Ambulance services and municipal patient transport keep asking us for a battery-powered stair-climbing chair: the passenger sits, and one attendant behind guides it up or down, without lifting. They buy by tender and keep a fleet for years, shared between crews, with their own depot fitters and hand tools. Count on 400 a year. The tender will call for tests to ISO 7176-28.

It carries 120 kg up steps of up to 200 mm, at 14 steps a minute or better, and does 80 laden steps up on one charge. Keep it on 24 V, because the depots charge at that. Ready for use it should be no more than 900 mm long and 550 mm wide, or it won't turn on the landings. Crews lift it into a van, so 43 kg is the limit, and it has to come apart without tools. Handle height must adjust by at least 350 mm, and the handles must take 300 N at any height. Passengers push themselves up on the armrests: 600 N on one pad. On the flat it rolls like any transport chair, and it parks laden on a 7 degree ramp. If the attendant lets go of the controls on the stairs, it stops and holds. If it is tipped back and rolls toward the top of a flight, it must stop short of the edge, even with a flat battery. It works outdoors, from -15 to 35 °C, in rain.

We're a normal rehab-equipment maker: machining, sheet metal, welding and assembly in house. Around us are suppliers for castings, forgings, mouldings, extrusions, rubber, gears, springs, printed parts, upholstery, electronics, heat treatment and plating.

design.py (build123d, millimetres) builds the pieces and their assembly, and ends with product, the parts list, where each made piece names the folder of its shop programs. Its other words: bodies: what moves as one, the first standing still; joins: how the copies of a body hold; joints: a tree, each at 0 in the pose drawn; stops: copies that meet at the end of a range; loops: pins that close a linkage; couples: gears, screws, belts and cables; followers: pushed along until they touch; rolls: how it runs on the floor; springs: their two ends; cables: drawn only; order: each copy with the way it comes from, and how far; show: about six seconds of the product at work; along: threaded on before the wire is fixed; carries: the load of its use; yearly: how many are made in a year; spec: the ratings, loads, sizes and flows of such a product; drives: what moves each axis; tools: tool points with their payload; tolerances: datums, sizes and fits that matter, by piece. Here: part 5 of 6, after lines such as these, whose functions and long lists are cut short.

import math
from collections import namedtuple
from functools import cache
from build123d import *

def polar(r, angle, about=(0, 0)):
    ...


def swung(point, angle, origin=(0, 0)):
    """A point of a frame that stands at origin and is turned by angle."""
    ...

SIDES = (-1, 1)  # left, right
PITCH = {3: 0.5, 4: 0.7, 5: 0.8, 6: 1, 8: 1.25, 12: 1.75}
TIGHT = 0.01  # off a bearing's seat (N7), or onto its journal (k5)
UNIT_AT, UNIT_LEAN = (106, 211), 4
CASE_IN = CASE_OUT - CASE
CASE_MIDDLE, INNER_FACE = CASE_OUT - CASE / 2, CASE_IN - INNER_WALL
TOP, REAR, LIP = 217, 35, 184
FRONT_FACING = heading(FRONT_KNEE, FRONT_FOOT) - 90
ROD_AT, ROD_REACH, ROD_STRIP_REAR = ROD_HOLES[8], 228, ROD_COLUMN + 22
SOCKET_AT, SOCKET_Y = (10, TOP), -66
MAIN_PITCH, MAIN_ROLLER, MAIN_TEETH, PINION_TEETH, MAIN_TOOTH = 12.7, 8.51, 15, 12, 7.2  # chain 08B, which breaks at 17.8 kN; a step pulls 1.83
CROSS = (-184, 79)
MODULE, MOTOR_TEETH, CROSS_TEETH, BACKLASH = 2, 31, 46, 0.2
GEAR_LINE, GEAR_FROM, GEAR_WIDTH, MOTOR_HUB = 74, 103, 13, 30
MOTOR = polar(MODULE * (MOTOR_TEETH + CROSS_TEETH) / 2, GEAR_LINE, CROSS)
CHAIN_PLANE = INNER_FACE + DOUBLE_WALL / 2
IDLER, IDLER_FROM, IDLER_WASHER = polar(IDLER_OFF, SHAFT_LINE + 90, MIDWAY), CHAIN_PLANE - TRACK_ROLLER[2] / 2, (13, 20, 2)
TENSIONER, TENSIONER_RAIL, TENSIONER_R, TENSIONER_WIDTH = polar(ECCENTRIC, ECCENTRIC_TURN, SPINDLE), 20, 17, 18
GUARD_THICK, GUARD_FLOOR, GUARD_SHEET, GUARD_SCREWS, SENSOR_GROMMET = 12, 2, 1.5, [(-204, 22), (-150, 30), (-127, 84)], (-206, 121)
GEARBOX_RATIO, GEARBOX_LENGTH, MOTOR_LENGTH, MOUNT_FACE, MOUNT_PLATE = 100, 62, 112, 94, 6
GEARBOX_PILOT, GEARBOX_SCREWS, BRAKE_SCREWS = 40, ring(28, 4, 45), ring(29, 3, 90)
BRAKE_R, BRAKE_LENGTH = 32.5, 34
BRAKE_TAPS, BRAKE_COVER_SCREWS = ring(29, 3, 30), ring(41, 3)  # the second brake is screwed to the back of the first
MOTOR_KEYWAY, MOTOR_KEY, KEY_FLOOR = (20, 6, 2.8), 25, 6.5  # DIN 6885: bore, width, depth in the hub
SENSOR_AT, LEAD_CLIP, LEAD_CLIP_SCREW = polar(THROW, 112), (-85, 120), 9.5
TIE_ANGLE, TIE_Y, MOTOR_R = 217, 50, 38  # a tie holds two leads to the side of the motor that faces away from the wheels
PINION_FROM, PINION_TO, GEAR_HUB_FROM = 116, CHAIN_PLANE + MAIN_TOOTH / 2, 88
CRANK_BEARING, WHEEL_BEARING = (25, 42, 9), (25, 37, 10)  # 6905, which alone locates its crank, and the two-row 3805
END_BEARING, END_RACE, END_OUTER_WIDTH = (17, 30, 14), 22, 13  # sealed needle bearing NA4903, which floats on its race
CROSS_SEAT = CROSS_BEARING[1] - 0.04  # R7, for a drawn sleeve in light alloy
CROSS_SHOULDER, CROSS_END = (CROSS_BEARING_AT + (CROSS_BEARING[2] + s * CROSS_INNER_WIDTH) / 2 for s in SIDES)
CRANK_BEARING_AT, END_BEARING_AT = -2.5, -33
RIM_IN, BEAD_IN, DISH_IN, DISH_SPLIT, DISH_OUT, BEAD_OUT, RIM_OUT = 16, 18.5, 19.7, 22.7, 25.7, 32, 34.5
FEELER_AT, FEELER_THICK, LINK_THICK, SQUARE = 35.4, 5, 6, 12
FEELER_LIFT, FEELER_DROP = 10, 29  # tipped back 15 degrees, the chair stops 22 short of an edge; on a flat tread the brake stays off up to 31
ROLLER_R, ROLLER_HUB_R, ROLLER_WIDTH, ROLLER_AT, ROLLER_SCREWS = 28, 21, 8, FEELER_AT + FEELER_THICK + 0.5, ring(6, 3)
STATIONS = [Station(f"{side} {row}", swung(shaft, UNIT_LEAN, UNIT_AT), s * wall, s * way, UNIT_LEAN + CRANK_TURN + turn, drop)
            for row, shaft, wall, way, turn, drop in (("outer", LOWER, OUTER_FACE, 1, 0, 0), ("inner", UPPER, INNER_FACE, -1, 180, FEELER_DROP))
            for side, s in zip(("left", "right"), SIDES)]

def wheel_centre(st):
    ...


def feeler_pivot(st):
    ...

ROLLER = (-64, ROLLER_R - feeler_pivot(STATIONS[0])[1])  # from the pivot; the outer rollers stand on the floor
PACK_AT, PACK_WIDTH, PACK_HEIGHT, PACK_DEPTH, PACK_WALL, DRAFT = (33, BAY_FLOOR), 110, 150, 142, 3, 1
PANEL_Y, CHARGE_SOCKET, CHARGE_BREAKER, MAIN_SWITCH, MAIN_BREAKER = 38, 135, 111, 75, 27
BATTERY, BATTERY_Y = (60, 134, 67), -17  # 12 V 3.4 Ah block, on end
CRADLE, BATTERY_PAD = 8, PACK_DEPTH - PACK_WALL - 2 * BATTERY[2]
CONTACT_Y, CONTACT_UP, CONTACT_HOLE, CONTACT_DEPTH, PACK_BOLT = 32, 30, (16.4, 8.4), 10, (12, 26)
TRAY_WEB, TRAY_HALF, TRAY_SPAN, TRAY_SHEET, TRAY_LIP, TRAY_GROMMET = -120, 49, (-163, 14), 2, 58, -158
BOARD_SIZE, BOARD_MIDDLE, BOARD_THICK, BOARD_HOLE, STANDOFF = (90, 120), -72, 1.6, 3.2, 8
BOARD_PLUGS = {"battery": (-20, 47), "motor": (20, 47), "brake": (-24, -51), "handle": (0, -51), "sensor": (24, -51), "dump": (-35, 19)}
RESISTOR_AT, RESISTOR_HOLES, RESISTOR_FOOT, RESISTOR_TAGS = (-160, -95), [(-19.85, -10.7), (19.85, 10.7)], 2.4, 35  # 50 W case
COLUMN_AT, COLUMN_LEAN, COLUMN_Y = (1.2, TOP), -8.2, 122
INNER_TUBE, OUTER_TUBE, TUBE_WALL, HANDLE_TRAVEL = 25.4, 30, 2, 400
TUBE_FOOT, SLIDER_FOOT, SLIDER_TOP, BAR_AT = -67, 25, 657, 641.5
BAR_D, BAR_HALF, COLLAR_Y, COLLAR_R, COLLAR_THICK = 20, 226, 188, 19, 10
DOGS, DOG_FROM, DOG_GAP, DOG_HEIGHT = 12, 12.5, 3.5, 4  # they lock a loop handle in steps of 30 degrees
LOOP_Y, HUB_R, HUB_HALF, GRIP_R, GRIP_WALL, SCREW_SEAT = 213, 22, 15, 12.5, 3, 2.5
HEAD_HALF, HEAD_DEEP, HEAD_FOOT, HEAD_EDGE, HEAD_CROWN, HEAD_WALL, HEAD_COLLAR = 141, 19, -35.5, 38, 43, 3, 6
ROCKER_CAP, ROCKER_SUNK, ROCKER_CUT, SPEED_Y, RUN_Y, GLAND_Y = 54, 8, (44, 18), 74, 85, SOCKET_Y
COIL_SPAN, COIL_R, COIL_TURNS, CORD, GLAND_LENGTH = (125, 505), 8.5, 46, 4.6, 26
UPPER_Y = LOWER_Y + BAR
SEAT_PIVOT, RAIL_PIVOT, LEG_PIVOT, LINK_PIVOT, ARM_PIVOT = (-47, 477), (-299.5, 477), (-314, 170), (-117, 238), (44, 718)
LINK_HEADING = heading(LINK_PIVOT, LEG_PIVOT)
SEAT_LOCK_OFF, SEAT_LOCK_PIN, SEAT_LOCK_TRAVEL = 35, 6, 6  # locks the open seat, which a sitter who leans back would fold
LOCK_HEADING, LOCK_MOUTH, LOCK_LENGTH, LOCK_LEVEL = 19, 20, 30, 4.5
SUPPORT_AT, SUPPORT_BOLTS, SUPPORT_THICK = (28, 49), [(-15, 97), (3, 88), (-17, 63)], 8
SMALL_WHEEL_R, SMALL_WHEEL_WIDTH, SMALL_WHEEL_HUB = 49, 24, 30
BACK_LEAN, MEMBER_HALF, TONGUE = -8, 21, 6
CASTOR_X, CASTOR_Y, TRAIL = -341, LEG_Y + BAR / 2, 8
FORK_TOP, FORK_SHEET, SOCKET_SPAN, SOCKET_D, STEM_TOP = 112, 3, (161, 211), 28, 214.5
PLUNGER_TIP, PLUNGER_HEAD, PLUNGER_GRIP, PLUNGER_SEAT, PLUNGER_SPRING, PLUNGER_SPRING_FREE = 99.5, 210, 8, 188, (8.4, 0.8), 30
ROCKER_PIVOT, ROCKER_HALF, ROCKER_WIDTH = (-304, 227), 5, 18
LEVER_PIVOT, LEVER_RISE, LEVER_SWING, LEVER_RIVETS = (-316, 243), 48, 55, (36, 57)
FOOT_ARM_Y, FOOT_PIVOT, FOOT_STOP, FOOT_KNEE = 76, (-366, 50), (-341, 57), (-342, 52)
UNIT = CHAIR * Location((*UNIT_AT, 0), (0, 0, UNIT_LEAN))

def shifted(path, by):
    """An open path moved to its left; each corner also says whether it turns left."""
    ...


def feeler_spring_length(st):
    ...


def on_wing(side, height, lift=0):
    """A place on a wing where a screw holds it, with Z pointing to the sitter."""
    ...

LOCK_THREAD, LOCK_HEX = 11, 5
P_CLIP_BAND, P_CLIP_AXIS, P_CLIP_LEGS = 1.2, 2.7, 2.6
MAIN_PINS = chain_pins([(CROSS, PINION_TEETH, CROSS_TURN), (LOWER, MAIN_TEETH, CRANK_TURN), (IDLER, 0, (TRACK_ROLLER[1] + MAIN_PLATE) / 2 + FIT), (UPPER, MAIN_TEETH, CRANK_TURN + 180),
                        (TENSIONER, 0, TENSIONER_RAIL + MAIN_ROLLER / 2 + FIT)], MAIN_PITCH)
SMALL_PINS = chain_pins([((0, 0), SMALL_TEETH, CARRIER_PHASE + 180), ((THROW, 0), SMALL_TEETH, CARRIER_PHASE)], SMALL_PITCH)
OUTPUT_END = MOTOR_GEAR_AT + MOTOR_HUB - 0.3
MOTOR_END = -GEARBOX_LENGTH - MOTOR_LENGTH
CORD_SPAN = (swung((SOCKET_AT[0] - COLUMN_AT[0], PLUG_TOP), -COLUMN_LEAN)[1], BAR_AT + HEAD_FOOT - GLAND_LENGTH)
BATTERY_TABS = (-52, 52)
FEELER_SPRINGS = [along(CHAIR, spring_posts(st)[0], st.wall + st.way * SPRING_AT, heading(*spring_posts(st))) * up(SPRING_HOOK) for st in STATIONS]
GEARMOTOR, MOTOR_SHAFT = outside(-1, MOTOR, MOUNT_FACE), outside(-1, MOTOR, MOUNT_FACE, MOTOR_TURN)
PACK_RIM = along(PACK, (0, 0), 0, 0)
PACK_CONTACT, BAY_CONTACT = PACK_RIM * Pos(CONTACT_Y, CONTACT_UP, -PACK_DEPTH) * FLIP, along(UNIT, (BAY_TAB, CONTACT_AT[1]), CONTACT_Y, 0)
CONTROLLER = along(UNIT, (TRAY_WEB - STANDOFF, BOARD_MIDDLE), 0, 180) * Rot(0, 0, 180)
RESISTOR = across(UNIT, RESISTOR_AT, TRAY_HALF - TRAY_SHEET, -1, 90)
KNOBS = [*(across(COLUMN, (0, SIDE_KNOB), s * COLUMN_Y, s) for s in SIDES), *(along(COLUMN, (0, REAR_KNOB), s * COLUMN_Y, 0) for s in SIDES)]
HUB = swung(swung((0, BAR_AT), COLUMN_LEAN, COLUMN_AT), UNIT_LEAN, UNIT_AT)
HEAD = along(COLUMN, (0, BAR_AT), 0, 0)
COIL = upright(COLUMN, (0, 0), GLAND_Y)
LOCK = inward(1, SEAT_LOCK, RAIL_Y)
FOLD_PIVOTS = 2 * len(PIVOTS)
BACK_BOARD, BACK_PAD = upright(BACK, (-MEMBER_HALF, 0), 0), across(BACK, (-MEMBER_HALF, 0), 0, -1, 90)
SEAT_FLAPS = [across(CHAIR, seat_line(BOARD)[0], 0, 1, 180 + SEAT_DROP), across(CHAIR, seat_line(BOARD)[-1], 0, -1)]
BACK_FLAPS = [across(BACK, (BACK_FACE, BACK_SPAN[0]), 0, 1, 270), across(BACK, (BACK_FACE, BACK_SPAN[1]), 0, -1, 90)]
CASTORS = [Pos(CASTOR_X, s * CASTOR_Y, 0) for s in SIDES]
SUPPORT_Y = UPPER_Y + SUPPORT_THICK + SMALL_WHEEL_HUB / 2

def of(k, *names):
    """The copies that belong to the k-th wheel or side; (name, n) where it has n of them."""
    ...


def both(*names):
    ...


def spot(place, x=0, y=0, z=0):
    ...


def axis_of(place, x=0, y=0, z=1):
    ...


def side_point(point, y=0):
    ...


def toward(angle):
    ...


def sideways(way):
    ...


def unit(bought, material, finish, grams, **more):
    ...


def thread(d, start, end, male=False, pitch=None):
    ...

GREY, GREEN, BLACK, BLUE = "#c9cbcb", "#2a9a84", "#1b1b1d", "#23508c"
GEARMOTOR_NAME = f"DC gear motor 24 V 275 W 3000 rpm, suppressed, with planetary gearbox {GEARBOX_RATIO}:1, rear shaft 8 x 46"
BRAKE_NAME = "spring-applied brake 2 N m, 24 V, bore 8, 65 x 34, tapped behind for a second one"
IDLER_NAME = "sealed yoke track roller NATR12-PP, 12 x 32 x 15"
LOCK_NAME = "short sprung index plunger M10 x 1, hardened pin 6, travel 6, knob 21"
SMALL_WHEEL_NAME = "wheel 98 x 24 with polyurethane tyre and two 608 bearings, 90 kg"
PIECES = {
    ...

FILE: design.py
    "Castor circlip": unit("shaft circlip DIN 471 15 x 1, groove 14.3 x 1.1", "spring steel", "blackened steel", 0.7),
    "Idler inner": unit(IDLER_NAME, "bearing steel 100Cr6", "steel", 16),
    "Idler roller": unit(IDLER_NAME, "bearing steel 100Cr6", "steel", 50),
    "Seat lock": unit(LOCK_NAME, "steel", "zinc steel", 8, threads=[thread(10, (0, 0, 0), (0, 0, -LOCK_THREAD), True, 1)]),
    "Seat lock pin": unit(LOCK_NAME, "steel", f"{BLACK} plastic", 10),
    "Tray grommet": unit("rubber grommet for a 25 mm hole, 25 x 19, 2 mm panel", "rubber", "black rubber", 2.99, flexible=True),
    "Sensor grommet": unit("rubber grommet for an 8 mm hole, 8 x 5, 1.5 mm panel", "rubber", "black rubber", 0.5, flexible=True),
    "Link post": unit("grooved pin with neck DIN 1469 4 x 10", "steel", "zinc steel", 0.9),
    "Feeler post": unit("grooved pin with neck DIN 1469 4 x 16", "steel", "zinc steel", 1.5),
    "Carrier bush": unit("wrapped PTFE-lined bush 18 x 20 x 25", "steel", "bronze", 11),
    "Tensioner bush": unit("wrapped PTFE-lined bush 25 x 28 x 15", "steel", "bronze", 14),
    "Brake lining": unit("rigid moulded holding-brake lining, 3 mm, friction 0.45, 15 MPa at rest, segment 50 x 8 for a drum of 166", "phenolic friction material", f"{BLACK} plastic", 2.4),
    "Dump resistor": unit("aluminium-housed power resistor 4.7 ohm 50 W", "aluminium", "brass", 32),
    "Cable tie": unit("cable tie 4.8 x 300, nylon, 220 N", "pa66", f"{BLACK} plastic", 2.06, flexible=True),
    "Lead clip": unit("nylon P-clip 3 mm, 10 wide, M4, black", "pa6", f"{BLACK} plastic", 0.5, flexible=True),
    "Motor cap": unit("snap-in hole plug 76 for a hole of 73", "PA6", f"{GREY} plastic", 10),
    "Access plug": unit("snap-in hole plug 36 for a hole of 32", "PA6", f"{GREY} plastic", 3),
    "Gearbox case": unit(GEARMOTOR_NAME, "steel", "steel", 1500, threads=[thread(5, (*p, 0), (*p, -12)) for p in GEARBOX_SCREWS]),
    "Gearbox output": unit(GEARMOTOR_NAME, "steel", "steel", 170, threads=[thread(8, (0, 0, OUTPUT_END), (0, 0, OUTPUT_END - 17))]),
    "Motor stator": unit(GEARMOTOR_NAME, "steel", f"{BLACK} paint", 1750, threads=[thread(3, (*p, MOTOR_END), (*p, MOTOR_END + 9)) for p in BRAKE_SCREWS]),
    "Motor rotor": unit(GEARMOTOR_NAME, "steel", "copper", 865),
    "Motor brake": unit(BRAKE_NAME, "steel", "zinc steel", 480, threads=[thread(3, (*p, BRAKE_LENGTH), (*p, BRAKE_LENGTH - 9)) for p in BRAKE_TAPS]),
    "Brake disc": unit(BRAKE_NAME, "steel", "blackened steel", 45),
    "Main chain": unit(f"roller chain 08B-1, simplex, closed by a riveted joining link, {len(MAIN_PINS)} pitches", "steel", "blackened steel", 600),
    "Carrier chain": unit(f"bush chain 05T (T8F), 8 x 4.61, 7.8 kN, pre-stretched, closed by a riveted joining link, {len(SMALL_PINS)} pitches", "steel", "blackened steel", 105),
    "Battery": unit("sealed lead-acid battery 12 V 3.4 Ah, 134 x 67 x 60", "ABS", "dark grey plastic", 1350),
    "Bay plug": unit("two-pole snap-in panel plug for blind mating, 30 A", "PA6", f"{BLACK} plastic", 5),
    "Pack socket": unit("two-pole snap-in panel socket for blind mating, 30 A", "PA6", f"{BLACK} plastic", 5),
    "Charge breaker": unit("snap-in thermal circuit breaker 3 A", "PA6", f"{BLACK} plastic", 9),
    "Main breaker": unit("snap-in thermal circuit breaker 20 A", "PA6", f"{BLACK} plastic", 9),
    "Main switch": unit("round snap-in rocker switch 24 V 25 A", "PA6", f"{BLACK} plastic", 8),
    "Pack insert": unit("brass press insert M4 x 4", "brass C360", "brass", 0.3, threads=[thread(4, (0, 0, 0), (0, 0, 4))]),
    "Pack screw": unit("knurled thumb screw M4 x 8, low, head 16 x 3.5", "steel", "zinc steel", 6, threads=[thread(4, (0, 0, 0), (0, 0, -8), True)]),
    "Lock bolt": unit("knurled thumb screw M6 x 30, with collar and cone point, head 15", "steel", "zinc steel", 16, threads=[thread(6, (0, 0, 0), (0, 0, -LOCK_LENGTH), True)]),
    "Step sensor": unit("inductive proximity sensor M8 x 20, NPN, 10 to 30 V, side outlet", "stainless steel 304", "stainless steel", 8, threads=[thread(8, (0, 0, 0), (0, 0, -20), True, 1)]),
    "Handle socket": unit("circular panel socket GX12, 7 poles", "zinc", "chrome", 7, threads=[thread(12, (0, 0, 0), (0, 0, -6.5), True, 1), thread(12, (0, 0, 9.5), (0, 0, 2), True, 1)]),
    "Socket nut": unit("panel nut M12 x 1, 14 across flats", "brass C360", "chrome", 1, threads=[thread(12, (0, 0, 0), (0, 0, 2), False, 1)]),
    "Handle plug": unit("circular cable plug GX12, 7 poles, with bend guard", "zinc", "chrome", 18, threads=[thread(12, (0, 0, 3), (0, 0, 9.5), False, 1)]),
    "Coiled cord": unit("coiled cord, 7 x 0.14 mm2, 390 to 1200 long", "TPU", "black rubber", 75, flexible=True),
    "Cord grip": unit("cord grip with bend guard for a hole of 12", "TPE", "black rubber", 4),
    "Direction rocker": unit("sealed rocker switch, up and down, 24 V 1 A, lit by a 5 V LED", "PA6", f"{GREEN} plastic", 18),
    "Speed knob": unit("potentiometer 10 k with flat knob", "PA6", f"{GREEN} plastic", 12),
    "Run button": unit("hold-to-run push button 16 mm, 24 V 2 A", "PA6", f"{BLACK} plastic", 9),
    "Small wheel core": unit(SMALL_WHEEL_NAME, "PA6", f"{BLACK} plastic", 55),
    "Small wheel tyre": unit(SMALL_WHEEL_NAME, "TPU", "#8d8a7c rubber", 70),
    "Small wheel axle": unit(SMALL_WHEEL_NAME, "steel", "steel", 30),
}

SIDE_NAMES = ("left", "right")
WHEEL_JOINS = [(a, b, how) for a, b, how in (("Carrier bush", "Crankshaft", "press"), ("Crank bearing inner", "Crankshaft", "press"),
               ("Crank bearing outer", "Crank housing", "press"), ("End bearing outer", "End flange", "press"), ("Wheel bearing outer", "Outer dish", "press"), ("Wheel circlip", "Crankshaft", "snap"),
               ("Link post", "Carrier link", "press"), ("Feeler pivot", "Carrier link", "press"), ("Feeler bush", "Feeler arm", "press"), ("Feeler post", "Feeler arm", "press"), ("Feeler stop", "Feeler arm", "press"),
               ("Brake shoe", "Feeler arm", "weld"), ("Brake lining", "Brake shoe", "glue"))]

SIDE_JOINS = [("Cross bearing outer", "Cross flange", "press"), ("Cross bearing inner", "Cross shaft-1", "press"), ("Bay cheek", "Bay floor-1", "weld"), ("Battery cradle", "Battery", "glue"), ("Collar pin", "Handle collar", "press"), ("Bar pin", "Handle bar-1", "press"),
              ("Handle clamp screw", "Handle clamp", "glue"), ("Clamp cap", "Handle clamp", "press"), ("Screw half inlay", "Handle screw half", "glue"), ("Boss half inlay", "Handle boss half", "glue"), ("Side clamp screw", "Side knob", "glue"), ("Rear clamp screw", "Rear knob", "glue"),
              ("Tensioner bush", "Tensioner roller", "press"), ("Seat rail", "Seat brace-1", "weld"), ("Seat rail", "Seat brace-2", "weld"),
              ("Arm clip", "Arm pivot", "snap"), ("Arm pad", "Pad insert", "glue"), ("Castor socket", "Front leg", "weld"), ("Castor stem", "Castor fork", "weld"),
              ("Castor circlip", "Castor stem", "snap"), ("Plunger head", "Brake plunger", "press"), ("Lever stop", "Front leg", "press"), ("Foot tube end", "Foot tube-1", "weld"), ("Foot arm", "Foot tube-1", "weld"), ("Foot stop", "Foot arm", "press")]
WALLS, SLIDERS = ["Left wall-1", "Right wall-1", "Left inner wall-1", "Right inner wall-1"], ["Left sliding tube-1", "Right sliding tube-1"]
LOWER_MEMBERS, UPPER_MEMBERS = ([f"{side} {which} member-1" for side in ("Left", "Right")] for which in ("lower", "upper"))
ARM_BARS = ["Left arm bar-1", "Right arm bar-1"]
KNOB_COPIES, CLAMP_SCREWS = of(0, ("Side knob", 2), ("Rear knob", 2)), of(0, ("Side clamp screw", 2), ("Rear clamp screw", 2))
FEELER_SPRING_COPIES = of(0, ("Outer feeler spring", 2), ("Inner feeler spring", 2))
KNOB_NAMES = [f"{side} {which} knob" for which in ("side", "rear") for side in SIDE_NAMES]


def pair(k, a, b):
    return [name if name[-1].isdigit() else f"{name}-{k + 1}" for name in (a, b)]


PIVOT_BOLTS = of(0, ("Seat pivot bolt", 2), ("Pivot bolt", 4), ("Leg pivot bolt", 2)) + of(2, ("Pivot bolt", 2))


def pivot(n):
    return [PIVOT_BOLTS[n]] + of(n, "Pivot bush", "Pivot washer", "Pivot nut") + (of(n, "Pivot spring") if n < FOLD_PIVOTS else [])


# Every screw of the drive, the wheels and the edge brakes is set with thread lock. The standoffs clinch themselves in the tray.
JOINS = [
    *([*pair(k, a, b), how] for k in range(4) for a, b, how in WHEEL_JOINS),
    *([*pair(k, a, b), how] for k in range(2) for a, b, how in SIDE_JOINS),
    *([copy, f"Feeler arm-{k + 1}", "press"] for k in range(4) for copy in of(k, ("Shoe pin", 2))), *([copy, WALLS[k + 2], "press"] for k in range(2) for copy in of(k, ("Rim dowel", 2), "Idler pin")),
    *([copy, holder, "press"] for copy in of(0, ("Mount dowel", 2)) for holder in ("Motor mount-1", "Left inner wall-1")),
    ["Cable tie-1", "Motor stator-1", "tie"], ["Motor cap-1", "Left wall-1", "snap"], *([f"Access plug-{k + 1}", WALLS[k], "snap"] for k in range(2)),
    *([copy, "Controller tray-1", "press"] for copy in of(0, ("Standoff", 4))),
    ["Tray grommet-1", "Controller tray-1", "snap"], ["Sensor grommet-1", "Pinion guard-1", "snap"],
    ["Bay plug-1", "Bay floor-1", "snap"], ["Pack socket-1", "Pack case-1", "snap"], ["Pack insert-1", "Pack case-1", "press"], ["Battery pad-1", "Battery-1", "glue"],
    *([copy, "Pack panel-1", "snap"] for copy in of(0, "Charge breaker", "Main breaker", "Main switch")),
    *([f"Knob boss-{k + 1}", SLIDERS[k % 2], "weld"] for k in range(4)), *([f"Knob cap-{k + 1}", KNOB_COPIES[k], "press"] for k in range(4)),
    *([copy, f"Handle {('screw', 'boss')[half]} half-{k + 1}", "press"] for k in range(2) for half in range(2) for copy in of(2 * k + half, ("Handle plug cap", 5))),
    *([copy, "Rear head shell-1", "press"] for copy in of(0, ("Head plug cap", 6))),
    *([f"Member dowel-{k + 1}", LOWER_MEMBERS[k], "press"] for k in range(2)),
    *([copy, f"Castor socket-{k + 1}", "press"] for k in range(2) for copy in of(k, ("Castor bearing outer", 3))),
    *([f"{name} {part}", f"{name} board-1", "glue"] for name in ("Seat", "Back") for part in ("cushion-1", "cover-1", "flap-1", "flap-2")),
    ["Foot mat-1", "Footplate-1", "glue"],
]

BODIES = {
    "frame": ["Left wall-1"],
    "motor": of(0, "Motor rotor", ("Brake disc", 2), ("Brake key", 2)),
    "motor gear": of(0, "Gearbox output", "Motor key", "Motor gear", "Gear washer", "Gear screw"),
    "cross shaft": of(0, "Cross shaft", "Cross spacer", "Cross gear") + both("Chain pinion", "Thrust washer", "Cross bearing inner"),
    "handle": SLIDERS + of(0, ("Knob boss", 4), "Handle bar", "Rear head shell", "Front head shell", ("Head screw", 6), ("Head plug cap", 6), "Direction rocker", "Speed knob", "Run button", "Cord grip")
    + both("Bar pin", "Handle collar", "Collar pin"),
    **{name: [KNOB_COPIES[k], CLAMP_SCREWS[k], f"Knob cap-{k + 1}"] for k, name in enumerate(KNOB_NAMES)},
    "seat": of(0, "Seat board", "Seat cushion", "Seat cover", ("Seat flap", 2)) + both("Rail plate", "Seat rail", "Seat brace", ("Rail screw", 2), ("Seat board screw", 2)) + pivot(4) + pivot(5),
    "seat lock": ["Seat lock pin-1"],
    "links": ["Foot tube-1", "Seat lock-1"] + both("Lower link", ("Link washer", 2), "Foot tube end", "Foot tube bolt", "Foot tube screw", "Foot arm", "Foot stop") + [copy for n in range(6, 10) for copy in pivot(n)],
    "footplate": ["Footplate-1", "Foot mat-1"] + both("Foot bearer", ("Footplate screw", 2)),
}
for k, st in enumerate(STATIONS):
    BODIES |= {
        f"{st.name} crank": of(k, "Crankshaft", "Carrier bush", "Crank sprocket", "Crank bearing inner", "End bearing inner", "Crank washer", "Crank screw",
                               "Carrier chain", "Wheel bearing inner", "Wheel circlip"),
        f"{st.name} wheel": of(k, "Inner dish", "Outer dish", "Climbing tyre", "Hub cover", ("Dish screw", 5), ("Hub cover screw", 5), "Wheel bearing outer"),
        f"{st.name} carrier": of(k, "Carrier shaft", "Carrier link", "Carrier washer", "Carrier screw", "Link post", "Feeler pivot") + [FEELER_SPRING_COPIES[k]],
        f"{st.name} feeler": of(k, "Feeler arm", "Feeler bush", "Feeler post", "Feeler stop", "Brake shoe", "Brake lining", ("Shoe pin", 2), "Roller boss", ("Roller screw", 3)),
        f"{st.name} roller": of(k, "Roller hub", "Roller tyre"),
    }
for k, side in enumerate(SIDE_NAMES):
    BODIES |= {
        f"{side} idler": of(k, "Idler roller"),
        f"{side} tensioner": of(k, "Tensioner roller", "Tensioner bush"),
        f"{side} grip": of(k, "Handle screw half", "Handle boss half", "Screw half inlay", "Boss half inlay", ("Handle screw", 5), ("Handle plug cap", 10)),
        f"{side} grip clamp": of(k, "Handle clamp", "Handle clamp screw", "Clamp cap"),
        f"{side} armrest": [ARM_BARS[k]] + of(k, "Arm pad", "Pad insert", ("Pad screw", 2)),
        f"{side} leg": of(k, "Front leg", "Castor socket", ("Castor bearing outer", 3), "Lever stop"),
        f"{side} castor": of(k, "Castor stem", "Castor fork", ("Castor bearing inner", 3), "Castor spacer", "Castor circlip", "Castor axle bolt", "Castor axle nut", "Plunger spring") + of(k + 2, "Small wheel axle"),
        f"{side} castor wheel": of(k + 2, "Small wheel core", "Small wheel tyre"),
        f"{side} support wheel": of(k, "Small wheel core", "Small wheel tyre"),
        f"{side} brake lever": of(k, ("Brake lever", 2), "Lever grip", ("Lever rivet", 3)),
        f"{side} brake rocker": of(k, "Brake rocker", "Rocker rivet"),
        f"{side} brake plunger": of(k, "Brake plunger", "Plunger head"),
    }


def hinge(name, on, point, y=0, way=-1, **more):
    """A hinge across the chair; way -1 turns anticlockwise as seen from the left."""
    return {"name": name, "type": "hinge", "on": on, "moves": more.pop("moves", name), "at": side_point(point, y), "axis": sideways(way), **more}


def in_chair(point):
    return swung(point, UNIT_LEAN, UNIT_AT)


SEAT_FOLD, ARM_FOLD, FOOT_FOLD, PLUNGER_TRAVEL, GRIP_LIFT = 70, 90 - BACK_LEAN, 90, 5, DOG_HEIGHT + 0.5
KNOB_FREE, KNOB_OUT = (1620, 1620, 180, 180), (18, 18, 14, 14)  # degrees that free the handle, and turns that take a knob off
COLUMN_UP, UNIT_UP, UNIT_REAR = toward(90 + UNIT_LEAN + COLUMN_LEAN), toward(90 + UNIT_LEAN), toward(UNIT_LEAN)
JOINTS = [
    hinge("motor", "frame", in_chair(MOTOR)), hinge("motor gear", "frame", in_chair(MOTOR), -GEAR_FROM), hinge("cross shaft", "frame", in_chair(CROSS)),
    {"name": "handle", "type": "slide", "on": "frame", "moves": "handle", "at": side_point(HUB), "axis": COLUMN_UP, "range": [0, HANDLE_TRAVEL], "comes_out": True, "after": dict(zip(KNOB_NAMES, KNOB_FREE)),
     "holds_by": ["Side clamp screw-1", "Column tube-1"]},
    *({"name": name, "type": "screw", "on": "handle", "moves": name, "at": spot(place, z=OUTER_TUBE / 2), "axis": axis_of(place), "pitch": PITCH[8], "range": [0, turns * 360], "comes_out": True}
      for name, place, turns in zip(KNOB_NAMES, KNOBS, KNOB_OUT)),
    hinge("seat fold", "frame", SEAT_PIVOT, 0, 1, moves="seat", range=[0, SEAT_FOLD], after={"seat lock": SEAT_LOCK_TRAVEL, **{f"{side} armrest": ARM_FOLD for side in SIDE_NAMES}},
          holds_by=["Seat lock pin-1", LOWER_MEMBERS[1]]),
    hinge("links", "frame", LINK_PIVOT, 0, 1),
    {"name": "seat lock", "type": "slide", "on": "links", "moves": "seat lock", "at": spot(LOCK), "axis": axis_of(LOCK), "range": [0, SEAT_LOCK_TRAVEL]},
    hinge("footplate", "links", FOOT_PIVOT, 0, 1, range=[0, FOOT_FOLD]),
]
for st in STATIONS:
    JOINTS += [
        hinge(f"{st.name} crank", "frame", st.shaft, st.wall),
        hinge(f"{st.name} wheel", f"{st.name} crank", wheel_centre(st), st.wall + st.way * DISH_OUT),
        hinge(f"{st.name} carrier", f"{st.name} crank", wheel_centre(st), st.wall + st.way * DISH_OUT),
        hinge(f"{st.name} feeler", f"{st.name} carrier", feeler_pivot(st), st.wall + st.way * (FEELER_AT + FEELER_THICK / 2), range=[-FEELER_LIFT - st.drop, FEELER_DROP - st.drop]),
        hinge(f"{st.name} roller", f"{st.name} feeler", swung(ROLLER, st.drop, feeler_pivot(st)), st.wall + st.way * (ROLLER_AT + ROLLER_WIDTH / 2)),
    ]
for k, (side, s) in enumerate(zip(SIDE_NAMES, SIDES)):
    JOINTS += [
        hinge(f"{side} idler", "frame", in_chair(IDLER), s * CHAIN_PLANE),
        hinge(f"{side} tensioner", "frame", in_chair(TENSIONER), s * CHAIN_PLANE),
        {"name": f"{side} grip", "type": "turn-slide", "on": "handle", "moves": f"{side} grip", "at": side_point(HUB, s * LOOP_Y), "axis": sideways(s), "range": [0, GRIP_LIFT],
         "after": {f"{side} grip clamp": 360 * GRIP_LIFT / PITCH[8], f"{side} grip.slide": GRIP_LIFT}, "holds_by": of(k, "Handle collar", f"Handle {('boss', 'screw')[k]} half")},
        {"name": f"{side} grip clamp", "type": "screw", "on": "handle", "moves": f"{side} grip clamp", "at": side_point(HUB, s * BAR_HALF), "axis": sideways(s), "pitch": PITCH[8], "range": [0, 12 * 360], "comes_out": True},
        hinge(f"{side} armrest", "frame", ARM_PIVOT, s * (UPPER_Y + TONGUE), 1, range=[0, ARM_FOLD]),
        hinge(f"{side} leg", "seat", RAIL_PIVOT, s * CASTOR_Y, 1),
        {"name": f"{side} castor", "type": "hinge", "on": f"{side} leg", "moves": f"{side} castor", "at": spot(CASTORS[k], z=SOCKET_SPAN[0]), "axis": [0, 0, 1]},
        hinge(f"{side} castor wheel", f"{side} castor", (CASTOR_X - TRAIL, SMALL_WHEEL_R), s * CASTOR_Y, 1),
        hinge(f"{side} support wheel", "frame", SUPPORT_AT, s * SUPPORT_Y, 1),
        hinge(f"{side} brake lever", f"{side} leg", LEVER_PIVOT, s * CASTOR_Y, 1, range=[0, LEVER_SWING], holds_by=[f"Brake lever-{2 * k + 1}", f"Brake rocker-{k + 1}"]),
        hinge(f"{side} brake rocker", f"{side} leg", ROCKER_PIVOT, s * CASTOR_Y, -1, range=[0, 7.5]),
        {"name": f"{side} brake plunger", "type": "slide", "on": f"{side} castor", "moves": f"{side} brake plunger", "at": spot(CASTORS[k], z=PLUNGER_HEAD), "axis": [0, 0, -1], "range": [0, PLUNGER_TRAVEL]},
    ]

STOPS = [
    {"joint": "handle", "at": 0, "between": ["Handle bar-1", "Column tube-1"]},
    {"joint": "seat fold", "at": 0, "between": ["Lower link-1", "Knee tube end-1"]},
    {"joint": "footplate", "at": 0, "between": ["Foot bearer-1", "Foot stop-1"]},
    *({"joint": f"{st.name} feeler", "at": at - st.drop, "between": of(k, *names)} for k, st in enumerate(STATIONS) for at, names in ((-FEELER_LIFT, ("Feeler stop", "Carrier link")), (FEELER_DROP, ("Brake lining", "Outer dish")))),
    *({"joint": f"{side} grip.slide", "at": at, "between": of(k, f"Handle {halves[k]} half", stop)} for k, side in enumerate(SIDE_NAMES)
      for at, halves, stop in ((0, ("boss", "screw"), "Handle collar"), (GRIP_LIFT, ("screw", "boss"), "Handle clamp"))),
    *({"joint": f"{side} armrest", "at": at, "between": [ARM_BARS[k], UPPER_MEMBERS[k]]} for k, side in enumerate(SIDE_NAMES) for at in (0, ARM_FOLD)),
    *({"joint": f"{side} brake lever", "at": at, "between": [f"Brake lever-{2 * k + 1}", f"Lever stop-{k + 1}"]} for k, side in enumerate(SIDE_NAMES) for at in (0, LEVER_SWING)),
]

CLIMB = "left outer crank"
COUPLES = [
    {"follows": "cross shaft", "drive": CLIMB, "ratio": MAIN_TEETH / PINION_TEETH, "between": ["Chain pinion-1", "Crank sprocket-1"], "belt": "Main chain-1"},
    {"follows": "left inner crank", "drive": CLIMB, "ratio": 1, "between": ["Crank sprocket-3", "Crank sprocket-1"], "belt": "Main chain-1"},
    {"follows": "right outer crank", "drive": "cross shaft", "ratio": PINION_TEETH / MAIN_TEETH, "between": ["Crank sprocket-2", "Chain pinion-2"], "belt": "Main chain-2"},
    {"follows": "right inner crank", "drive": "cross shaft", "ratio": PINION_TEETH / MAIN_TEETH, "between": ["Crank sprocket-4", "Chain pinion-2"], "belt": "Main chain-2"},
    {"follows": "motor gear", "drive": "cross shaft", "ratio": -CROSS_TEETH / MOTOR_TEETH, "between": ["Motor gear-1", "Cross gear-1"]},
    {"follows": "motor", "drive": "motor gear", "ratio": GEARBOX_RATIO, "between": ["Motor rotor-1", "Gearbox output-1"], "unit": True},
    *({"follows": f"{side} {roller.lower()}", "drive": f"{side} outer crank", "between": of(k, f"{roller} roller", "Crank sprocket"), "belt": f"Main chain-{k + 1}", "crossed": True}
      for k, side in enumerate(SIDE_NAMES) for roller in ("Idler", "Tensioner")),
    *({"follows": f"{st.name} carrier", "drive": f"{st.name} crank", "ratio": -1, "between": of(k, "Carrier shaft", "Crank housing"), "belt": f"Carrier chain-{k + 1}", "planet": True} for k, st in enumerate(STATIONS)),
]

SPRINGS = [
    *({"copy": copy, "from": [f"{st.name} carrier", spot(place)], "to": [f"{st.name} feeler", spot(place, z=feeler_spring_length(st))]}
      for copy, st, place in zip(FEELER_SPRING_COPIES, STATIONS, FEELER_SPRINGS)),
    *({"copy": f"Plunger spring-{k + 1}", "from": [f"{side} castor", spot(CASTORS[k], z=PLUNGER_SEAT)], "to": [f"{side} brake plunger", spot(CASTORS[k], z=PLUNGER_HEAD)]} for k, side in enumerate(SIDE_NAMES)),
    {"copy": "Coiled cord-1", "from": ["frame", spot(COIL, z=CORD_SPAN[0])], "to": ["handle", spot(COIL, z=CORD_SPAN[1])]},
]


def cable(d, colour, points, body="frame"):
    run = [Vector(*p) for p in points]
    legs = [(b - a).normalized() for a, b in zip(run, run[1:])]
    ways = [(a + b).normalized() for a, b in zip([legs[0], *legs], [*legs, legs[-1]])]
    return {"d": d, "finish": f"{colour} rubber", "through": [[body, list(p), [round(v, 3) for v in way]] for p, way in zip(points, ways)]}


def in_unit(*points):
    """(rearward, up, across) in the climbing unit."""
    return [spot(UNIT, u, v, -y) for u, v, y in points]


def in_grommet(rearward, across_it):
    """A cable's way up out of the controller tray."""
    return [(TRAY_GROMMET + rearward, TRAY_SPAN[1] + rise, across_it) for rise in (-9, 7)]


def at_board(plug, *heights):
    return [spot(CONTROLLER, *BOARD_PLUGS[plug], BOARD_THICK + z) for z in heights]


def on_motor(angle, lift, *across_it):
    """A lead's way along the motor, lift above its skin."""
    return [(*polar(MOTOR_R + lift, angle, MOTOR), y) for y in across_it]


def in_pack(*points):
    return [spot(PACK_RIM, *p) for p in points]


def in_head(*points):
    return [spot(HEAD, *p) for p in points]


TAB_X, TAB_LOW, TAB_HIGH = BATTERY_Y + BATTERY[0] / 2 + 6, *(PACK_HEIGHT / 2 + y for y in BATTERY_TABS)
TAB_NEAR, TAB_FAR = (-BATTERY_PAD - share * BATTERY[2] for share in (0.5, 1.5))
SOCKET_END = CONTACT_DEPTH - PACK_DEPTH
GLAND_TOP = HEAD_FOOT + 7
HEAD_LEADS = [  # from the cord grip to the rocker (5 V, up, down, lamp, ground), the speed knob (5 V, wiper, ground) and the run button (5 V, run)
    ([(GLAND_Y, GLAND_TOP, 0), (GLAND_Y, GLAND_TOP + 7, 0), (-58, -11, 11.5), (-46, 8, 11.5), (-33, 19, 0), (1 - ROCKER_CUT[0] / 2, 20, 0)], ("red", "green", "yellow", "white", "black")),
    ([(GLAND_Y + 2, GLAND_TOP, 3), (GLAND_Y + 2, GLAND_TOP + 6, 3), (-50, -13.5, 8), (30, -13.5, 8), (55, 0, 13), (64, 15, 10), (SPEED_Y - 8.5, 29, 0)], ("red", "blue", "black")),
    ([(GLAND_Y + 2, GLAND_TOP, -3), (GLAND_Y + 2, GLAND_TOP + 6, -3), (-50, -13.5, -6), (50, -13.5, -6), (68, HEAD_FOOT + 14, -2), (RUN_Y - 10, HEAD_FOOT + 13, 0)], ("red", "brown")),
]
CLIP_Y = CASE_IN + P_CLIP_AXIS
# Rails: 24 V from the two batteries in series, through the 20 A breaker, the main switch and the bay plug (14 A rated; the board limits the peak to 25 A); 12 V, 20 mA for the gates and 5 V, 60 mA from the board's regulators.
# Motor: the board's two half bridges and its shunt, on 2 x 2.5 mm2. Brakes: the board's low-side switch, 1 A for both, on 2 x 0.5 mm2, and from the first to the second on 2 x 0.14 mm2. Step sensor: 24 V and a board input.
# Dump resistor: a comparator on the board switches it across the 24 V rail above 30 V, 6.4 A on 2 x 1 mm2, and so burns what a full battery can't take on the way down.
# Direction rocker, speed knob and run button: board inputs, through the coiled cord. One hand steadies the head and holds the button; letting go shorts the motor and drops its brakes, whatever the controller asks:
# the button feeds the gates and the second brake switch itself, and the controller only listens to it through 100 k.
# Warning of a low battery or a fault: the rocker's lamp, through the cord, and a buzzer on the board.
# Charging: socket, 3 A breaker, batteries.
CABLES = [
    cable(3, "red", in_pack((TAB_X, TAB_HIGH, TAB_NEAR), (TAB_X + 4, TAB_HIGH, TAB_NEAR), (30, TAB_HIGH, TAB_NEAR - 12), (30, TAB_HIGH, TAB_FAR + 12), (TAB_X + 4, TAB_HIGH, TAB_FAR), (TAB_X, TAB_HIGH, TAB_FAR))),
    cable(3, "black", in_pack((TAB_X, TAB_LOW, TAB_FAR), (TAB_X + 2, TAB_LOW, TAB_FAR), (CONTACT_Y - 3.6, CONTACT_UP - 3, TAB_FAR - 12), (CONTACT_Y - 3.6, CONTACT_UP, SOCKET_END + 4), (CONTACT_Y - 3.6, CONTACT_UP, SOCKET_END))),
    cable(3, "red", in_pack((TAB_X, TAB_LOW, TAB_NEAR), (TAB_X + 5, TAB_LOW, TAB_NEAR), (PANEL_Y - 3, MAIN_BREAKER - 3, -25), (PANEL_Y - 3, MAIN_BREAKER - 3, PACK_WALL - 24))),
    cable(3, "red", in_pack((PANEL_Y, MAIN_BREAKER + 2, PACK_WALL - 24), (PANEL_Y, MAIN_BREAKER + 2, -24), (PANEL_Y, 50, -42), (PANEL_Y, MAIN_SWITCH - 5, -24), (PANEL_Y, MAIN_SWITCH - 5, PACK_WALL - 24))),
    cable(3, "red", in_pack((PANEL_Y, MAIN_SWITCH + 4, PACK_WALL - 24), (PANEL_Y, MAIN_SWITCH + 4, -30), (PANEL_Y, 55, -85), (CONTACT_Y + 3.6, CONTACT_UP, SOCKET_END + 6), (CONTACT_Y + 3.6, CONTACT_UP, SOCKET_END))),
    cable(1.6, "red", in_pack((PANEL_Y, CHARGE_SOCKET - 1.5, PACK_WALL - 13), (PANEL_Y, CHARGE_SOCKET - 1.5, -21), (PANEL_Y, 123, -31), (PANEL_Y, CHARGE_BREAKER + 2, -23), (PANEL_Y, CHARGE_BREAKER + 2, PACK_WALL - 24))),
    cable(1.6, "red", in_pack((PANEL_Y - 2, CHARGE_BREAKER - 2, PACK_WALL - 24), (PANEL_Y - 2, CHARGE_BREAKER - 2, -26), (27, 90, -42), (27, 36, -42), (TAB_X + 3, TAB_LOW + 1, TAB_NEAR - 1), (TAB_X, TAB_LOW, TAB_NEAR - 1))),
    cable(1.6, "black", in_pack((PANEL_Y + 2, CHARGE_SOCKET, PACK_WALL - 13), (PANEL_Y + 2, CHARGE_SOCKET, -22), (42, 122, -55), (40, 95, -88), (28, 36, TAB_FAR + 2), (TAB_X + 3, TAB_LOW + 1, TAB_FAR + 1), (TAB_X, TAB_LOW, TAB_FAR + 1))),
    cable(6, "black", [spot(BAY_CONTACT, z=-CONTACT_DEPTH), spot(BAY_CONTACT, z=-CONTACT_DEPTH - 6), *in_unit((-149, 44, 18), *in_grommet(3, 5)[::-1], (-154, -14, 13)), *at_board("battery", 16, 10)]),
    cable(6, "black", [*at_board("motor", 10, 16), *in_unit((-154, -14, -13), *in_grommet(3, -5), (-159, 65, -16), (MOTOR[0], MOTOR[1] - 46, -20), (MOTOR[0], MOTOR[1] - 38, -20))]),
    cable(3.5, "black", [*at_board("brake", 8, 14), *in_unit((-165, -100, 20), *in_grommet(-3.5, 4.5), (-162, 55, 12), (-164, 82, 18), (-176, 108, 26), *on_motor(TIE_ANGLE + 2.5, 1.8, 42, TIE_Y, 58), *on_motor(TIE_ANGLE + 6, 3, 76),
                                                            *on_motor(TIE_ANGLE + 10, 1.5, 90), *on_motor(TIE_ANGLE + 10, BRAKE_R - MOTOR_R - 0.3, 96))]),
    cable(2, "black", in_unit(*(p for lift, y in ((BRAKE_R - MOTOR_R - 0.3, 98), (-3.2, 100), (-3.4, 106), (-3.4, 118), (-3.2, 126), (BRAKE_R - MOTOR_R - 0.3, 128)) for p in on_motor(200, lift, y)))),
    cable(CORD, "black", [*at_board("handle", 8, 14), *in_unit((-165, -100, 0), *in_grommet(-5, -1), (-142, 60, 0), (-119, 110, 0), (-117, 170, -5), (-85, 204, -20), (-25, 204, -35), (8, 204, -48), (SOCKET_AT[0], TOP - 11, SOCKET_Y + 3.5))]),
    cable(3, "black", [*at_board("sensor", 8, 14), *in_unit((-162, -100, -18), *in_grommet(-2.5, -5.5), (-164, 55, 3), (-165, 82, 9), (-180, 107, 17), *on_motor(TIE_ANGLE - 2.5, 1.55, 38, TIE_Y, 62), (*SENSOR_GROMMET, 100), (*SENSOR_GROMMET, 114),
                                                           (-190, 115, 125), (-163, 114.5, 124), (-125, LEAD_CLIP[1], CLIP_Y + 1), *((LEAD_CLIP[0] + u, LEAD_CLIP[1], CLIP_Y) for u in (-8, 8)), (-48, 116, 124), (-30, 96, 128), (SENSOR_AT[0], SENSOR_AT[1] + 14, 128),
                                                           (SENSOR_AT[0], SENSOR_AT[1] + 4, 128))]),
    *(cable(2.2, "red", [spot(CONTROLLER, BOARD_PLUGS["dump"][0] + 2 * s, BOARD_PLUGS["dump"][1], BOARD_THICK + z) for z in (10, 16)] + [spot(RESISTOR, *p) for p in way]) for s, way in zip(SIDES, (
        [(RESISTOR_TAGS + 5, -4, 10), (RESISTOR_TAGS, 0, 8)], [(30, -3, 22), (-25, 0, 21), (-RESISTOR_TAGS - 2, 0, 15), (-RESISTOR_TAGS, 0, 8)]))),
    *(cable(1.2, colour, in_head(*((x, y, z) for (x, y, _), (_, _, z) in zip(shifted(way, 1.3 * (k - (len(colours) - 1) / 2)), way))), "handle") for way, colours in HEAD_LEADS for k, colour in enumerate(colours)),
]


def put(copies, way=None, travel=None, **more):
    return {"put": [copies] if isinstance(copies, str) else copies, **({"from": way, "travel": travel} if way else {}), **more}


def group(name, *steps):
    return {"group": name, "steps": list(steps)}


def back(way):
    return [-v for v in way]


def wall_steps(k):
    """A wall with its own crank, and with the end bearing for the crank of the other wall."""
    st, other = STATIONS[k], (k + 2) % 4
    out, under = sideways(st.way), sideways(-st.way)
    inner = [put(of(k - 2, "Rod strip", "Rear post", ("Rim dowel", 2), "Idler pin"), under, 22), put(of(k - 2, ("Inner wall screw", 5)), out, 18)]
    outer = [put(of(k, "Column foot"), under, 10), put(of(k, "Foot washer", "Access plug"), out, 8), put(of(k, "Foot bolt"), out, 28),
             put(of(k, "Seat pin", "Tensioner spindle"), out, 45), put(of(k, "Pin sleeve", "Tensioner eccentric"), under, 40)]
    own = {0: [put("Top beam-1", under, 10), put(of(0, ("Wall screw", 2)), out, 18)],
           3: [put(of(0, "Step sensor", "Lead clip"), under, 22), put(of(0, "Sensor nut", "Lead clip screw"), under, 18), put("Pinion guard-1", out, 6), put(of(0, ("Pinion guard screw", 3), "Sensor grommet"), out, 9)]}
    return [
        group(f"crank {k + 1}", put(of(k, "Crankshaft")), put(of(k, "Carrier bush"), out, 28), put(of(k, "Carrier shaft"), under, 38)),
        group(f"bearing housing {k + 1}", put(of(k, "Crank housing")), put(of(k, "Crank bearing outer", "Crank bearing inner"), under, 15)),
        group(f"end flange {other + 1}", put(of(other, "End flange")), put(of(other, "End bearing outer", "End bearing inner"), under, 16)),
        group(f"wall {k + 1}", put(WALLS[k]), *(inner if k > 1 else outer), put(f"@bearing housing {k + 1}", out, 10), put(of(k, ("Housing screw", 4)), under, 15),
              put(f"@end flange {other + 1}", out, 12), put(of(other, ("End flange screw", 3)), out, 12), put(f"@crank {k + 1}", out, 48), put(of(k, "Carrier chain"), in_place="threaded"), *own.get(k, [])),
    ]


def closing_steps(k):
    """Closes one chain case. The closed chain goes in with its three sprockets and the tensioner's roller, timed in a jig; the outer wall brings its crankshaft and the eccentric, set slack."""
    out = sideways(SIDES[k])
    return [group(f"tensioner {k + 1}", put(of(k, "Tensioner roller")), put(of(k, "Tensioner bush"), out, 18)),
            group(f"chain {k + 1}", put(of(k, "Chain pinion", "Crank sprocket") + of(k + 2, "Crank sprocket")), put(f"@tensioner {k + 1}", out, 20), put(of(k, "Main chain"), in_place="wound")),
            put(of(k, "Case rim") + of(2 * k, "Idler washer"), out, 28), put(of(k, "Idler inner", "Idler roller"), out, 25), put(of(2 * k + 1, "Idler washer"), out, 10), put(f"@chain {k + 1}", out, 35),
            put(f"@wall {k + 1}", out, 45), put(of(k, ("Case screw", 3)) + of(k, ("Wall screw", 3))[0 if k else 2:], out, 40),
            *(put(of(k, name), path=[sideways(-30 * SIDES[k]), [200, 0, 0]]) for name in ("Tensioner washer", "Tensioner nut", "Seat pin washer", "Seat pin screw")),
            put(of(k, "Thrust washer"), out, 20), group(f"cross flange {k + 1}", put(of(k, "Cross flange")), put(of(k, "Cross bearing outer", "Cross bearing inner"), back(out), 16)),
            put(f"@cross flange {k + 1}", out, 18), put(of(k, ("Cross flange screw", 4)), out, 16), put(of(k, "Slide strip"), UNIT_REAR, 10), put(of(k, ("Strip screw", 3)), UNIT_REAR, 18)]


def wheel_steps(k):
    st = STATIONS[k]
    out, under = sideways(st.way), sideways(-st.way)
    return [
        group(f"wheel {k + 1}", put(of(k, "Inner dish")), put(of(k, "Climbing tyre"), out, 14), put(of(k, "Outer dish"), out, 12), put(of(k, ("Dish screw", 5)), out, 12),
              put(of(k, "Wheel bearing outer", "Wheel bearing inner"), out, 12)),
        put(f"@wheel {k + 1}", out, 34) if k < 2 else put(f"@wheel {k + 1}", path=[sideways(28 * st.way), [60, 0, 0], sideways(6 * st.way), [220, 0, 0]]), put(of(k, "Wheel circlip"), out, 17),
        put(of(k, "Hub cover"), out, 19), put(of(k, ("Hub cover screw", 5)), out, 10) if k < 2 else put(of(k, ("Hub cover screw", 5)), path=[sideways(25 * st.way), [200, 0, 0]]),
        group(f"link {k + 1}", put(of(k, "Carrier link")), put(of(k, "Link post"), out, 8)),
        group(f"roller {k + 1}", put(of(k, "Roller hub")), put(of(k, "Roller tyre"), under, 11)),
        group(f"feeler {k + 1}", put(of(k, "Feeler arm")), put(of(k, "Feeler post", "Feeler stop", ("Shoe pin", 2)), out, 16), put(of(k, "Brake shoe"), under, 11), put(of(k, "Brake lining"), under, 11),
              put(of(k, "Feeler bush"), out, 7), put(of(k, "Feeler pivot"), under, 14),
              put(f"@roller {k + 1}", out, 12), put(of(k, "Roller boss"), out, 12), put(of(k, ("Roller screw", 3)), out, 14), put(f"@link {k + 1}", out, 14), put(SPRINGS[k]["copy"], out, 8)),
        put(f"@feeler {k + 1}", out, 10) if k < 2 else put(f"@feeler {k + 1}", path=[sideways(10 * st.way), [200, 0, 0]]), put(of(k, "Carrier washer"), out, 8), put(of(k, "Carrier screw"), out, 14),
    ]


def bolt_steps(n, head):
    """The bolt of the n-th pivot, whose head points to head."""
    return [put(PIVOT_BOLTS[n], head, 42 if n in (0, 1, 6, 7) else 38), *(put(of(n, name), back(head), 18) for name in ("Pivot spring", "Pivot washer", "Pivot nut")[n >= FOLD_PIVOTS:])]


def leg_steps(k):
    out, top = sideways(SIDES[k]), [0, 0, 1]
    return [
        group(f"castor wheel {k + 1}", put(of(k + 2, "Small wheel core", "Small wheel tyre", "Small wheel axle"))),
        group(f"castor {k + 1}", put(of(k, "Castor fork")), put(of(k, "Castor stem"), top, 6), put(f"@castor wheel {k + 1}", back(top), 65), put(of(k, "Castor axle bolt"), out, 48), put(of(k, "Castor axle nut"), back(out), 12)),
        group(f"plunger {k + 1}", put(of(k, "Brake plunger")), put(of(k, "Plunger head"), top, 10)),
        group(f"leg {k + 1}", put(of(k, "Front leg")), put(of(k, "Castor socket"), toward(180), 10),
              *(put(of(3 * k + n, "Castor bearing outer", "Castor bearing inner"), back(top), 14) for n in (1, 0)), put(f"@castor {k + 1}", back(top), 58), put(of(k, "Castor spacer"), top, 48),
              put(of(3 * k + 2, "Castor bearing outer", "Castor bearing inner"), top, 14), put(of(k, "Castor circlip"), top, 5), put(of(k, "Plunger spring"), top, 30), put(f"@plunger {k + 1}", top, 115),
              put(of(k, "Brake rocker"), toward(180), 35), put(of(k, "Rocker rivet"), out, 24), put(of(k, "Lever stop"), out, 16), put(of(2 * k, "Brake lever"), back(out), 6), put(of(k, "Lever grip"), out, 14),
              put(of(2 * k + 1, "Brake lever"), out, 6), put(of(k, ("Lever rivet", 3)), out, 20), put(of(4 + k, "Pivot bush") + of(6 + k, "Pivot bush"), out, 13)),
    ]


def grip_steps(k):
    out = sideways(SIDES[k])
    return [
        group(f"grip {k + 1}", put(of(k, "Handle boss half")), put(of(k, "Handle screw half"), sideways(-1), 18), put(of(k, ("Handle screw", 5)), sideways(-1), 22), put(of(2 * k, ("Handle plug cap", 5)), sideways(-1), 6),
              put(of(2 * k + 1, ("Handle plug cap", 5)), sideways(1), 6), put(of(k, "Screw half inlay"), sideways(-1), 15), put(of(k, "Boss half inlay"), sideways(1), 15)),
        group(f"grip clamp {k + 1}", put(of(k, "Handle clamp")), put(of(k, "Handle clamp screw"), out, 38), put(of(k, "Clamp cap"), out, 5)),
    ]


DOWN, UP = [0, 0, -1], [0, 0, 1]
LEFT, RIGHT = sideways(-1), sideways(1)
PACK_REAR, HEAD_REAR, FORWARD = axis_of(PACK_RIM), axis_of(HEAD), axis_of(BACK_BOARD, 0, 1, 0)
ORDER = [
    *(step for k in range(4) for step in wall_steps(k)),
    group("gear motor", put(of(0, "Gearbox case", "Gearbox output", "Motor stator", "Motor rotor")), put("Motor mount-1", LEFT, 42), put(of(0, ("Gearbox screw", 4)), LEFT, 24), put("Motor key-1", axis_of(MOTOR_SHAFT, 1, 0, 0), 6),
          put("Motor gear-1", LEFT, 33), put("Gear washer-1", LEFT, 4), put("Gear screw-1", LEFT, 18),           *(step for k in range(2) for step in (put(of(k, "Brake key"), UNIT_REAR, 4), put(of(k, "Motor brake", "Brake disc"), RIGHT, 14), put(of(k, ("Brake screw", 3)), RIGHT, 43)))),
    group("controller", put("Controller tray-1"), put("Tray grommet-1", UNIT_UP, 8), put(of(0, ("Standoff", 4)), UNIT_REAR, 10), put("Control board-1", back(UNIT_REAR), 70), put(of(0, ("Board screw", 4)), back(UNIT_REAR), 10),
          put("Dump resistor-1", back(UNIT_REAR), 45), put(of(0, ("Resistor screw", 2)), RIGHT, 10), put(of(0, ("Resistor nut", 2)), LEFT, 15)),
    group("cross shaft", put("Cross shaft-1"), put("Cross gear-1", LEFT, 62), put("Cross spacer-1", RIGHT, CROSS_END + GEAR_HUB_FROM + 3)),
    put("@wall 3"), put("@cross shaft", RIGHT, 45), put("Gear guard-1", RIGHT, INNER_FACE + CROSS_END + 3), put(of(0, ("Gear guard screw", 3)), RIGHT, 18),
    put("@gear motor", RIGHT, 50), put(of(0, ("Mount dowel", 2), ("Mount screw", 4)), LEFT, 18), put(of(0, ("Tie bar", 3)), RIGHT, 10), put(of(0, ("Tie bar screw", 3)), LEFT, 18),
    put("@controller", UNIT_REAR, 20), put(both(("Tray screw", 2)), UNIT_REAR, 12), put("@wall 4", RIGHT, 40), put(of(1, ("Tie bar screw", 3)), RIGHT, 18), put("Cable tie-1", in_place="tied"),
    *(step for k in range(2) for step in closing_steps(k)),
    put("Motor cap-1", LEFT, 8), put("Brake cover-1", RIGHT, 14), put(of(0, ("Brake cover screw", 3)), RIGHT, 10),
    *(put(of(k, name), sideways(-st.way), 18) for k, st in enumerate(STATIONS) for name in ("Crank washer", "Crank screw")),
    *(step for k in range(4) for step in wheel_steps(k)),
    group("bay", put("Bay floor-1"), put("Bay cheek-1", LEFT, 25), put("Bay cheek-2", RIGHT, 25), put("Bay plug-1", UNIT_REAR, 12)),

    put("@bay", UNIT_REAR, 160), put(both(("Bay screw", 2)), back(UNIT_UP), 12),
    group("hood", put("Hood-1"), put("Handle socket-1", UNIT_UP, 12), put("Socket nut-1", back(UNIT_UP), 10)),
    put("@hood", UNIT_UP, 380), put(both(("Hood screw", 2)), toward(UNIT_LEAN + FRONT_FACING), 12), put(both("Column tube"), COLUMN_UP, 72), put("Tube bolt-1", LEFT, 42), put("Tube bolt-2", RIGHT, 42),
    put("Seat rod-1", LEFT, 2 * ROD_REACH), put(both("Rod screw"), toward(UNIT_LEAN + FRONT_FACING), 15),
    group("panel", put("Pack panel-1"), put(of(0, "Charge socket", "Charge breaker", "Main breaker", "Main switch"), PACK_REAR, 34), put("Charge socket nut-1", back(PACK_REAR), 12)),
    *(group(f"battery {k + 1}", put(of(k, "Battery")), put(of(k, "Battery cradle"), axis_of(PACK_RIM, z=SIDES[k]), 30), *([] if k else [put("Battery pad-1", PACK_REAR, 6)])) for k in range(2)),
    group("pack", put("Pack case-1"), put("Pack insert-1", back(UNIT_UP), 6), put("Pack socket-1", back(PACK_REAR), 12), put("@battery 2", PACK_REAR, PACK_DEPTH), put("@battery 1", PACK_REAR, 75), put("@panel", PACK_REAR, 25),
          put("Pack grip-1", PACK_REAR, 10), put(of(0, "Panel screw", ("Grip screw", 2)), PACK_REAR, 15)),
    put("@pack", UNIT_REAR, 150), put("Pack screw-1", back(UNIT_UP), 10),

    *(group(f"cross tube {n + 1}", put(of(n, "Cross tube")), put(of(0, end), LEFT, 26), put(of(1, end), RIGHT, 26), put(of(n, ("Tube end screw", 2)), toward(0), 18)) for n, end in enumerate(("Knee tube end", "Back tube end"))),
    *(group(f"member {k + 1}", put(LOWER_MEMBERS[k]), put(of(k, "Member dowel", "Hook screw", "Support plate"), sideways(s), 12), put(of(k, ("Support screw", 3)), sideways(s), 18),
            put(of(k, "Small wheel core", "Small wheel tyre", "Small wheel axle"), sideways(s), 10), put(of(k, "Support axle bolt"), sideways(s), 42)) for k, s in enumerate(SIDES)),
    put("@member 1", LEFT, 40), put("@cross tube 1", toward(180), 60), put("@cross tube 2", UP, 60), put("@member 2", RIGHT, 40), put(both("Lock bolt"), toward(LOCK_HEADING), LOCK_LENGTH + 3),
    *(step for k, s in enumerate(SIDES) for step in (
        put(of(k, "Knee tube bolt", "Back tube bolt"), sideways(s), 28),
        group(f"armrest {k + 1}", put(ARM_BARS[k]), put(of(k, "Pad insert"), UP, 10), put(of(k, ("Pad screw", 2)), DOWN, 18), put(of(k, "Arm pad"), UP, 10)),
        group(f"upright {k + 1}", put(UPPER_MEMBERS[k]), put(of(k, "Back bracket"), sideways(-s), 16), put(of(k, ("Bracket screw", 2)), sideways(s), 28), put(f"@armrest {k + 1}", UP, 48),
              put(of(k, "Arm pivot"), sideways(-s), 24), put(of(k, "Arm clip"), toward(180), 10)),
        put(f"@upright {k + 1}", sideways(s), 35), put(of(k, "Member bolt"), sideways(s), 22))),
    group("back", put("Back board-1"), put("Back cushion-1", FORWARD, 50), put("Back cover-1", FORWARD, 70), *(put(of(n, "Back flap"), axis_of(place, 1, 0, 0), 22) for n, place in enumerate(BACK_FLAPS))),
    put("@back", FORWARD, 70), *(put(of(k, ("Back board screw", 3)), axis_of(BACK_BOARD * on_wing(s, 0)), 18) for k, s in enumerate(SIDES)),
    *(step for k in range(2) for step in leg_steps(k)),
    group("footplate", put("Footplate-1"), put(both("Foot bearer"), DOWN, 10), put(both(("Footplate screw", 2)), UP, 14), put("Foot mat-1", UP, 25), put("Pivot bush-9", RIGHT, 13), put("Pivot bush-10", LEFT, 13)),
    group("footrest", put("Foot tube-1"), *(step for k, s in enumerate(SIDES) for step in (put(of(k, "Foot arm"), sideways(s), 100), put(of(k, "Foot tube end"), sideways(s), 10))),
          put("@footplate", toward(180), 45), *bolt_steps(8, RIGHT), *bolt_steps(9, LEFT), put("Foot stop-1", RIGHT, 22), put("Foot stop-2", LEFT, 22),
          *(step for k, s in enumerate(SIDES) for step in (put(of(k, "Lower link"), sideways(s), 10), put(of(2 + k, "Link washer"), sideways(s), 5), put(of(k, "Foot tube bolt", "Foot tube screw"), sideways(s), 28),
                                                           put(of(2 + k, "Pivot bush"), sideways(s), 13)))),
    put("@footrest", toward(LINK_HEADING), 60), *bolt_steps(2, LEFT), *bolt_steps(3, RIGHT), put(of(0, "Seat lock", "Seat lock pin"), LEFT, 18),
    group("rails", put("Seat rail-1"), put(both("Seat brace"), RIGHT, 10), put("Seat rail-2", RIGHT, 10),
          *(step for k, s in enumerate(SIDES) for step in (put(of(k, "Rail plate"), sideways(s), 10), put(of(k, ("Rail screw", 2)), sideways(-s), 22), put(of(k, "Pivot bush"), sideways(s), 13)))),
    put("@rails", toward(180), 40),
    *(step for k, s in enumerate(SIDES) for step in (*bolt_steps(k, sideways(s)), put(f"@leg {k + 1}", toward(180), 50), *bolt_steps(4 + k, sideways(s)), put(of(k, "Link washer"), sideways(s), 5), *bolt_steps(6 + k, sideways(s)))),
    group("seat", put("Seat board-1"), put("Seat cushion-1", UP, 90), put("Seat cover-1", UP, 90), *(put(of(n, "Seat flap"), axis_of(place, 1, 0, 0), 22) for n, place in enumerate(SEAT_FLAPS))),
    put("@seat", toward(180), 120), put(both(("Seat board screw", 2)), UP, 22),

    *(group(f"knob {k + 1}", put(KNOB_COPIES[k]), put(CLAMP_SCREWS[k], axis_of(place), 48), put(f"Knob cap-{k + 1}", axis_of(place), 5)) for k, place in enumerate(KNOBS)),
    *(group(f"slider {k + 1}", put(SLIDERS[k]), *(put(f"Knob boss-{n + 1}", axis_of(KNOBS[n]), 6) for n in (k, k + 2))) for k in range(2)),
    *(step for k in range(2) for step in grip_steps(k)),
    group("handle", put("Handle bar-1"), put("@slider 1", LEFT, 122), put("@slider 2", RIGHT, 122), put(both("Bar pin"), HEAD_REAR, 32), put("Front head shell-1", back(HEAD_REAR), 22),
          put(of(0, "Direction rocker", "Speed knob", "Run button", "Cord grip"), HEAD_REAR, 25), put("Rear head shell-1", HEAD_REAR, 22), put(of(0, ("Head screw", 6)), HEAD_REAR, 32), put(of(0, ("Head plug cap", 6)), HEAD_REAR, 5),
          *(step for k, s in enumerate(SIDES) for step in (put(of(k, "Handle collar"), sideways(s), 40), put(of(k, "Collar pin"), HEAD_REAR, 45),
                                                           put(f"@grip {k + 1}", sideways(s), 32), put(f"@grip clamp {k + 1}", sideways(s), 18)))),
    put("@handle", COLUMN_UP, SLIDER_TOP), *(put(f"@knob {k + 1}", axis_of(place), 24) for k, place in enumerate(KNOBS)),
    put("Handle plug-1", UNIT_UP, 10), put("Coiled cord-1", HEAD_REAR, 40),
]


def bore(d, z, size, face):
    """A bore on Z, with the flat face that the piece seats on."""
    return {"general": "ISO 2768-mK", "datums": [list(face)], "features": [{"at": [0, 0, z], "d": d, "size": size, "ra": 1.6}]}


TOLERANCES = {
    "Motor gear": bore(MOTOR_KEYWAY[0], GEAR_WIDTH / 2, "H8", (-20, 0, 0)),
    "Crank housing": bore(CRANK_BEARING[1] - TIGHT, CRANK_BEARING_AT + CRANK_BEARING[2] / 2, "JS7", (20, 20, 0)),
    "End flange": bore(END_BEARING[1] - TIGHT, -1, "JS7", (24, 0, 0)),
    "Cross flange": bore(CROSS_SEAT, 0, "JS7", (18, 18, 0)),
    "Outer dish": bore(WHEEL_BEARING[1] - TIGHT, DISH_OUT, "JS7", (50, 0, DISH_SPLIT)),
}
